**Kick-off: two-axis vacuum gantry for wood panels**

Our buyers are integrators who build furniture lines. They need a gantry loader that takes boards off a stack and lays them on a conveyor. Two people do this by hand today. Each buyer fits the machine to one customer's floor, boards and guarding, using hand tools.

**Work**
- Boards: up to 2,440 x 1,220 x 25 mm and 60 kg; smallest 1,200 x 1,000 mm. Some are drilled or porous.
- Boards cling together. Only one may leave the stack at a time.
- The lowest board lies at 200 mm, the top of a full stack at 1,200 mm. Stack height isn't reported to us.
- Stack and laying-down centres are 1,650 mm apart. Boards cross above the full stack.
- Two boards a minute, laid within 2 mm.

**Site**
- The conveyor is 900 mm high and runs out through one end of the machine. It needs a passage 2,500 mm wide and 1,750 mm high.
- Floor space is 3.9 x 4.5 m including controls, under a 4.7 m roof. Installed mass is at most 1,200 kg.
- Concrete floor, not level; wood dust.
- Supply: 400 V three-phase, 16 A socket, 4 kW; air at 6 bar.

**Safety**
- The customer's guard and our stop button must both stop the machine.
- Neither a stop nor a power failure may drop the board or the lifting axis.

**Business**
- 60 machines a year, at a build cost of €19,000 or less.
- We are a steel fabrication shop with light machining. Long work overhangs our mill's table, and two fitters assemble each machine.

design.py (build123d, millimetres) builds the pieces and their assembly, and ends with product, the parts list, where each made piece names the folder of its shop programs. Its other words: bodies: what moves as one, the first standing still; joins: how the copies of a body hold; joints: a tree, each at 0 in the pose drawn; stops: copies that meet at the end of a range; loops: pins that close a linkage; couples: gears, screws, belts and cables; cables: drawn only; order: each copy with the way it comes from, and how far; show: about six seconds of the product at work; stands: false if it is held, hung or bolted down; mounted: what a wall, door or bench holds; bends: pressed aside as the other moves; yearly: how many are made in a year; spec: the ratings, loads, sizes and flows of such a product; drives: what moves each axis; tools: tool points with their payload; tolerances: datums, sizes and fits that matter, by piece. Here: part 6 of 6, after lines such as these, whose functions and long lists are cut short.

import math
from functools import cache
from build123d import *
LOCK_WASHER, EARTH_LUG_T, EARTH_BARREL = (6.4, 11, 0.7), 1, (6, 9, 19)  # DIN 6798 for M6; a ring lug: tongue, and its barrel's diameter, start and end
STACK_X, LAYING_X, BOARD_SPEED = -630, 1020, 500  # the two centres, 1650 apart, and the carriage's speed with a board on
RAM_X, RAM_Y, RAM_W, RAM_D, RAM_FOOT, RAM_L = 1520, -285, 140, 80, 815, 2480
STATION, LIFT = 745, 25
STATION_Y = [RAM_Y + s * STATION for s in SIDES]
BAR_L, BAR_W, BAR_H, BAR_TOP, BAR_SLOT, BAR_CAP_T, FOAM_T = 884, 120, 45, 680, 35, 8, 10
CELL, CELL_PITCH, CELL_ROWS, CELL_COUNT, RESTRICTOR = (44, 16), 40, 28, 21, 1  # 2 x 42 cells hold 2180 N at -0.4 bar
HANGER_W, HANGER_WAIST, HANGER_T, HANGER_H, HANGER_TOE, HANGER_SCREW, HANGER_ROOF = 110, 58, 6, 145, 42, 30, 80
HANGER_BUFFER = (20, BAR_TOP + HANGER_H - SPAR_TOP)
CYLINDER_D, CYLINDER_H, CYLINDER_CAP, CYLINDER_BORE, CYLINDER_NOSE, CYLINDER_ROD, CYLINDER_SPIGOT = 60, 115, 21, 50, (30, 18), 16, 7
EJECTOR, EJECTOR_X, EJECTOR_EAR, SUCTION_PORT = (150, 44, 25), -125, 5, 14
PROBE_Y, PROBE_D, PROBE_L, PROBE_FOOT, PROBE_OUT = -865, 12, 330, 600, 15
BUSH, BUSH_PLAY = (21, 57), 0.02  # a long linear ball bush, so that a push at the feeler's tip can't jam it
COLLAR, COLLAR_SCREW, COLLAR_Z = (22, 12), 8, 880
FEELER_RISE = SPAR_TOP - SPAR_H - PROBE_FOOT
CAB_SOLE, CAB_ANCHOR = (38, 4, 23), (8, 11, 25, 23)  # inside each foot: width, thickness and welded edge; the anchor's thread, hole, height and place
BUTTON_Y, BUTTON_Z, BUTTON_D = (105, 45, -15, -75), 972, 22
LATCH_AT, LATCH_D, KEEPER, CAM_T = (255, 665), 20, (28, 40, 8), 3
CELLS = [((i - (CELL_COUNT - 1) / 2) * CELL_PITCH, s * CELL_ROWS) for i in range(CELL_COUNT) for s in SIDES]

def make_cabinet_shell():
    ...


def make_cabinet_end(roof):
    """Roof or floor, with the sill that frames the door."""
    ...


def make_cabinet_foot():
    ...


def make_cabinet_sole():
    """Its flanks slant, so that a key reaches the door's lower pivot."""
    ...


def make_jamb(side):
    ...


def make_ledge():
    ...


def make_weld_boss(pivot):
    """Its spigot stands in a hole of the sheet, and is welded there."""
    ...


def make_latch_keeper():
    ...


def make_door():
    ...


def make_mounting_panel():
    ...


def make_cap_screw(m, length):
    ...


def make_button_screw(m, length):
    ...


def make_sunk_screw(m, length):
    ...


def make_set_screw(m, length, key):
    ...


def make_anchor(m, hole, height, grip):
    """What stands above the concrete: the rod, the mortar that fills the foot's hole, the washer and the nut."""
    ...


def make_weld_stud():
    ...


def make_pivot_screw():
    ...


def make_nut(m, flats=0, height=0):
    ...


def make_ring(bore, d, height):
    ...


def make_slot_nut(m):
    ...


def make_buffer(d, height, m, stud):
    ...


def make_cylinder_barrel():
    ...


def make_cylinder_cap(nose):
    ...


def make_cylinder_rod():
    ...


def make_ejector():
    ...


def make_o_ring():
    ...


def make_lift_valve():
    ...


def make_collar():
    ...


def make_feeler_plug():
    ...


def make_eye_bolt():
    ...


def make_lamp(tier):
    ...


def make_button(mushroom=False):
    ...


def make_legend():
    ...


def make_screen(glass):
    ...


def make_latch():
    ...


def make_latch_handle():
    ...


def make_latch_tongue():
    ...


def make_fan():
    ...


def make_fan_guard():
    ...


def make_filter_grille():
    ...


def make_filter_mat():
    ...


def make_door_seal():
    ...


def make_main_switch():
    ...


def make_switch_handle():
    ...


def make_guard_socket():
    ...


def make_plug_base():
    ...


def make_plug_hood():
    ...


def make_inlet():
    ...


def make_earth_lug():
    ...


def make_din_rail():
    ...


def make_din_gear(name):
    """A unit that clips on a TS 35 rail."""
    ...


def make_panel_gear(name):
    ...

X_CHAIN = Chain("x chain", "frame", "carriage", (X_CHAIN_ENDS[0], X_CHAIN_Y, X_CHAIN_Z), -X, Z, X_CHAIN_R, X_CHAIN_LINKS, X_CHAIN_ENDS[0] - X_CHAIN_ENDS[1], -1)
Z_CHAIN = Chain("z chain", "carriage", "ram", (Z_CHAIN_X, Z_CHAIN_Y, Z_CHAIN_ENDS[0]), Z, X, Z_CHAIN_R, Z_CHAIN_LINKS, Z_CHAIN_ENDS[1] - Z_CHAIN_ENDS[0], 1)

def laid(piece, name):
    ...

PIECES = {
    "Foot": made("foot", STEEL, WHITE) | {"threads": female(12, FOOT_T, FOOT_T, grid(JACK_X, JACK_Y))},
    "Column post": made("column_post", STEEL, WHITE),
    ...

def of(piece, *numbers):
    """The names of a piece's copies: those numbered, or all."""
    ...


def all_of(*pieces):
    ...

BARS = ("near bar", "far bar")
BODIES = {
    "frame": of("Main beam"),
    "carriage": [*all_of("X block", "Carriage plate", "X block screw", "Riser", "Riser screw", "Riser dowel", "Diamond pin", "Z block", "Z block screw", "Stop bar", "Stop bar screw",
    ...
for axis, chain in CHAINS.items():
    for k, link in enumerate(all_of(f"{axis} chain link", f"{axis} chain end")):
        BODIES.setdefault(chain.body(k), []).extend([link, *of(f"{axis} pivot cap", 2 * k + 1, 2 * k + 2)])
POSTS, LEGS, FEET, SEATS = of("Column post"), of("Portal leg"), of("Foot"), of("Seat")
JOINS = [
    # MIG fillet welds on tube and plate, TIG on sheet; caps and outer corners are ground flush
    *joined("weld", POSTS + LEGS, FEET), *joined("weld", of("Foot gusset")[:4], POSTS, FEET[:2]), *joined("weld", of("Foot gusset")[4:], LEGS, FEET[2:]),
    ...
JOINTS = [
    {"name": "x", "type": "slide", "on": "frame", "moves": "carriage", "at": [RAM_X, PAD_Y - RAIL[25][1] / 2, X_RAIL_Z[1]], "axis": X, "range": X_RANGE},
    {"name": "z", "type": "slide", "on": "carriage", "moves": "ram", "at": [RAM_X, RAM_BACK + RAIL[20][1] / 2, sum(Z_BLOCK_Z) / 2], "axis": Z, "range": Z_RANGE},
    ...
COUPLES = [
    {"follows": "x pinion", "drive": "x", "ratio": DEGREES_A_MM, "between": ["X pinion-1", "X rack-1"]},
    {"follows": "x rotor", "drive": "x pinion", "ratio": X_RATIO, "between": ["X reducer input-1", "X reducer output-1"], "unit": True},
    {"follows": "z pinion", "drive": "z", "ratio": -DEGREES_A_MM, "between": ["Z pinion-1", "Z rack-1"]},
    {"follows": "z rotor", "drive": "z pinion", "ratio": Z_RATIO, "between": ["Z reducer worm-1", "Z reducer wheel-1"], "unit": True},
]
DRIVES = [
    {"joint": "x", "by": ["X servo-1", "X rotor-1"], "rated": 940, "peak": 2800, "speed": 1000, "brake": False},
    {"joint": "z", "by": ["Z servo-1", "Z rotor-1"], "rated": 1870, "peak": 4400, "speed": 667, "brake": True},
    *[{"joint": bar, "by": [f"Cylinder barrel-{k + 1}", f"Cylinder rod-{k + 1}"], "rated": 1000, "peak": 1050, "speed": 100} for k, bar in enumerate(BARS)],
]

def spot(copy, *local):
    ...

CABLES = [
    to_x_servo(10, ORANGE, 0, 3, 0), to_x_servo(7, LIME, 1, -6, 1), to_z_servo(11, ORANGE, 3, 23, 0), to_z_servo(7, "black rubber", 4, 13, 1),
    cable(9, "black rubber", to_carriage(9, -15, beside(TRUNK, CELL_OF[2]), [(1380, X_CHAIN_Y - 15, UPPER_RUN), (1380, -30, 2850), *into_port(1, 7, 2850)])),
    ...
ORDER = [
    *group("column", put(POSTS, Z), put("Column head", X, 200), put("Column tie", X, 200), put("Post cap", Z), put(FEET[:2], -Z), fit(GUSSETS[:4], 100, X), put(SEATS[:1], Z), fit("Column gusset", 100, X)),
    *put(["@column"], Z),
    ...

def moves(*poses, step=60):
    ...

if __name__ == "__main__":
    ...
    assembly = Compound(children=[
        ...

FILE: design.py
        *laid(make_buffer(*HANGER_BUFFER, 6, HANGER_T), "Hanger buffer"),  # Hanger buffer
        *laid(make_cap_screw(6, 16), "Hanger screw"),  # Hanger screw
        *laid(make_button_screw(6, 14), "Bridge screw"),  # Bridge screw
        *laid(make_cylinder_barrel(), "Cylinder barrel"),  # Cylinder barrel
        *laid(make_cylinder_cap(True), "Cylinder nose"),  # Cylinder nose
        *laid(make_cylinder_cap(False), "Cylinder head"),  # Cylinder head
        *laid(make_cylinder_rod(), "Cylinder rod"),  # Cylinder rod
        *laid(make_nut(CYLINDER_NOSE[0], 41, 8), "Cylinder nut"),  # Cylinder nut
        *laid(make_cap_screw(6, 25), "Yoke screw"),  # Yoke screw
        *laid(make_sunk_screw(5, 20), "Bar cap screw"),  # Bar cap screw
        *laid(make_ejector(), "Ejector"),  # Ejector
        *laid(make_o_ring(), "Ejector seal"),  # Ejector seal
        *laid(make_cap_screw(6, 16), "Ejector screw"),  # Ejector screw
        *laid(make_slot_nut(6), "Bar slot nut"),  # Bar slot nut
        *laid(make_lift_valve(), "Lift valve"),  # Lift valve
        *laid(make_cap_screw(6, 35), "Lift valve screw"),  # Lift valve screw
        *laid(make_cap_screw(6, 40), "Guide screw"),  # Guide screw
        *laid(make_ring(PROBE_D + 0.04, BUSH[0] - BUSH_PLAY, BUSH[1]), "Guide bush"),  # Guide bush
        *laid(make_feeler_plug(), "Feeler plug"),  # Feeler plug
        *laid(make_cap_screw(6, 12), "Feeler screw"),  # Feeler screw
        *laid(make_collar(), "Collar"),  # Collar
        *laid(make_set_screw(6, COLLAR_SCREW, 3), "Collar screw"),  # Collar screw
        *laid(make_button_screw(6, 14), "Probe post screw"),  # Probe post screw
        *laid(make_slot_nut(6), "Spar slot nut"),  # Spar slot nut
        *laid(make_cabinet_shell(), "Cabinet shell"),  # Cabinet shell
        *laid(make_cabinet_end(False), "Cabinet floor"),  # Cabinet floor
        *laid(make_cabinet_end(True), "Cabinet roof"),  # Cabinet roof
        *laid(make_cabinet_foot(), "Cabinet foot"),  # Cabinet foot
        *laid(make_cabinet_sole(), "Cabinet sole"),  # Cabinet sole
        *laid(make_jamb(0), "Pivot jamb"),  # Pivot jamb
        *laid(make_jamb(1), "Latch jamb"),  # Latch jamb
        *laid(make_ledge(), "Door ledge"),  # Door ledge
        *laid(make_door(), "Door"),  # Door
        *laid(make_weld_boss(False), "Panel boss"),  # Panel boss
        *laid(make_weld_boss(True), "Pivot boss"),  # Pivot boss
        *laid(make_latch_keeper(), "Latch keeper"),  # Latch keeper
        *laid(make_mounting_panel(), "Mounting panel"),  # Mounting panel
        *laid(make_pivot_screw(), "Door pivot"),  # Door pivot
        *laid(make_door_seal(), "Door seal"),  # Door seal
        *laid(make_anchor(*CAB_ANCHOR[:3], CAB_SOLE[1]), "Cabinet anchor"),  # Cabinet anchor
        *laid(make_button_screw(6, 12), "Panel screw"),  # Panel screw
        *laid(make_latch(), "Latch"),  # Latch
        *laid(make_latch_handle(), "Latch handle"),  # Latch handle
        *laid(make_latch_tongue(), "Latch tongue"),  # Latch tongue
        *laid(make_button_screw(5, 8), "Latch screw"),  # Latch screw
        *laid(make_nut(LATCH_D, 27, 5), "Latch nut"),  # Latch nut
        *laid(make_screen(False), "Touch panel"),  # Touch panel
        *laid(make_screen(True), "Touch panel glass"),  # Touch panel glass
        *laid(make_nut(4), "Touch panel nut"),  # Touch panel nut
        *laid(make_legend(), "Legend plate"),  # Legend plate
        *laid(make_button(), "Red button"),  # Red button
        *laid(make_button(), "Amber button"),  # Amber button
        *laid(make_button(), "Green button"),  # Green button
        *laid(make_button(True), "Emergency stop"),  # Emergency stop
        *laid(make_nut(BUTTON_D, 27, 6), "Button nut"),  # Button nut
        *laid(make_eye_bolt(), "Eye bolt"),  # Eye bolt
        *laid(make_nut(10), "Eye nut"),  # Eye nut
        *laid(make_lamp("Lamp base"), "Lamp base"),  # Lamp base
        *laid(make_lamp("Green lamp"), "Green lamp"),  # Green lamp
        *laid(make_lamp("Red lamp"), "Red lamp"),  # Red lamp
        *laid(make_lamp("Amber lamp"), "Amber lamp"),  # Amber lamp
        *laid(make_nut(16), "Lamp nut"),  # Lamp nut
        *laid(make_fan_guard(), "Fan guard"),  # Fan guard
        *laid(make_fan(), "Fan"),  # Fan
        *laid(make_button_screw(4, 40), "Fan screw"),  # Fan screw
        *laid(make_filter_grille(), "Filter grille"),  # Filter grille
        *laid(make_filter_mat(), "Filter mat"),  # Filter mat
        *laid(make_guard_socket(), "Guard socket"),  # Guard socket
        *laid(make_plug_base(), "Plug base"),  # Plug base
        *laid(make_plug_hood(), "Plug hood"),  # Plug hood
        *laid(make_inlet(), "Mains inlet"),  # Mains inlet
        *laid(make_button_screw(4, 12), "Cabinet screw"),  # Cabinet screw
        *laid(make_nut(4), "Cabinet nut"),  # Cabinet nut
        *laid(make_din_rail(), "DIN rail"),  # DIN rail
        *laid(make_button_screw(5, 8), "Gear screw"),  # Gear screw
        *laid(make_button_screw(6, 10), "Earth screw"),  # Earth screw
        *laid(make_weld_stud(), "Earth stud"),  # Earth stud
        *laid(make_nut(6), "Earth nut"),  # Earth nut
        *laid(make_ring(*LOCK_WASHER), "Earth lock washer"),  # Earth lock washer
        *laid(make_earth_lug(), "Earth lug"),  # Earth lug
        *laid(make_main_switch(), "Main switch"),  # Main switch
        *laid(make_switch_handle(), "Main switch handle"),  # Main switch handle
        *laid(make_din_gear("Circuit breaker"), "Circuit breaker"),  # Circuit breaker
        *laid(make_din_gear("Contactor"), "Contactor"),  # Contactor
        *laid(make_din_gear("Fuse module"), "Fuse module"),  # Fuse module
        *laid(make_din_gear("Power supply"), "Power supply"),  # Power supply
        *laid(make_din_gear("PLC"), "PLC"),  # PLC
        *laid(make_din_gear("IO-Link master"), "IO-Link master"),  # IO-Link master
        *laid(make_din_gear("Safety relay"), "Safety relay"),  # Safety relay
        *laid(make_din_gear("Brake relay"), "Brake relay"),  # Brake relay
        *laid(make_din_gear("Terminal row"), "Terminal row"),  # Terminal row
        *laid(make_panel_gear("Mains filter"), "Mains filter"),  # Mains filter
        *laid(make_panel_gear("X servo drive"), "X servo drive"),  # X servo drive
        *laid(make_panel_gear("Z servo drive"), "Z servo drive"),  # Z servo drive
        *laid(make_panel_gear("Braking resistor"), "Braking resistor"),  # Braking resistor
    ])


product = {
    "name": "Two-axis vacuum gantry robot for wood panels",
    "yearly": 60,
    "pieces": PIECES,
    "bodies": BODIES,
    "joins": JOINS,
    "joints": JOINTS,
    "stops": [{"joint": "feeler", "at": 0, "between": ["Collar-1", "Guide bush-1"]}, {"joint": "feeler", "at": FEELER_RISE, "between": ["Feeler-1", "Spar-1"]},
              {"joint": "door", "at": 0, "between": ["Door-1", "Latch keeper-1"]},
              *[{"joint": bar, "at": 0, "between": [f"Hanger buffer-{4 * k + 1}", "Spar-1"]} for k, bar in enumerate(BARS)],
              *[{"joint": bar, "at": LIFT, "between": [f"Cylinder rod-{k + 1}", f"Cylinder head-{k + 1}"]} for k, bar in enumerate(BARS)]],
    "bends": [["Felt-1", "X pinion-1"], ["Felt-2", "Z pinion-1"], *[["Door seal-1", copy] for copy in all_of("Pivot jamb", "Latch jamb", "Door ledge")]],
    "tolerances": {"together": [["Seat", "Seat"]]},
    "loops": [X_CHAIN.loop(), Z_CHAIN.loop()],
    "couples": COUPLES,
    "drives": DRIVES,
    "tools": [{"on": f"Foam pad-{k + 1}", "at": [RAM_X, y, BAR_TOP - BAR_H - FOAM_T], "payload_kg": 30} for k, y in enumerate(STATION_Y)],  # 60 kg on both
    "cables": CABLES,
    "order": ORDER,
    "show": moves((STACK_X, 0), (STACK_X, -300), {"feeler": 45}, {"near bar": LIFT}, {"far bar": LIFT}, (STACK_X, 420), (LAYING_X, 420), (LAYING_X, 60), {"near bar": 0, "far bar": 0}, {"feeler": 0}, (LAYING_X, 240), (0, 0)),
    "stands": False,
    "mounted": [*FEET, *of("Cabinet sole")],
    "spec": {"grams": 1070000, "volts": 400, "watts": 4000,
             # The air is drawn by a vacuum of 0.4 to 0.5 bar, through any cell of a bar to its ejector
             "flows": [{"of": "air", "bar": 0.5, "in": spot(f"Suction bar-{n}", *CELLS[0], 1 - BAR_H), "out": spot(f"Ejector-{n}", 3 - EJECTOR[0] / 2, 0, EJECTOR[2] / 2), "bore": RESTRICTOR} for n in (1, 2)]},
}
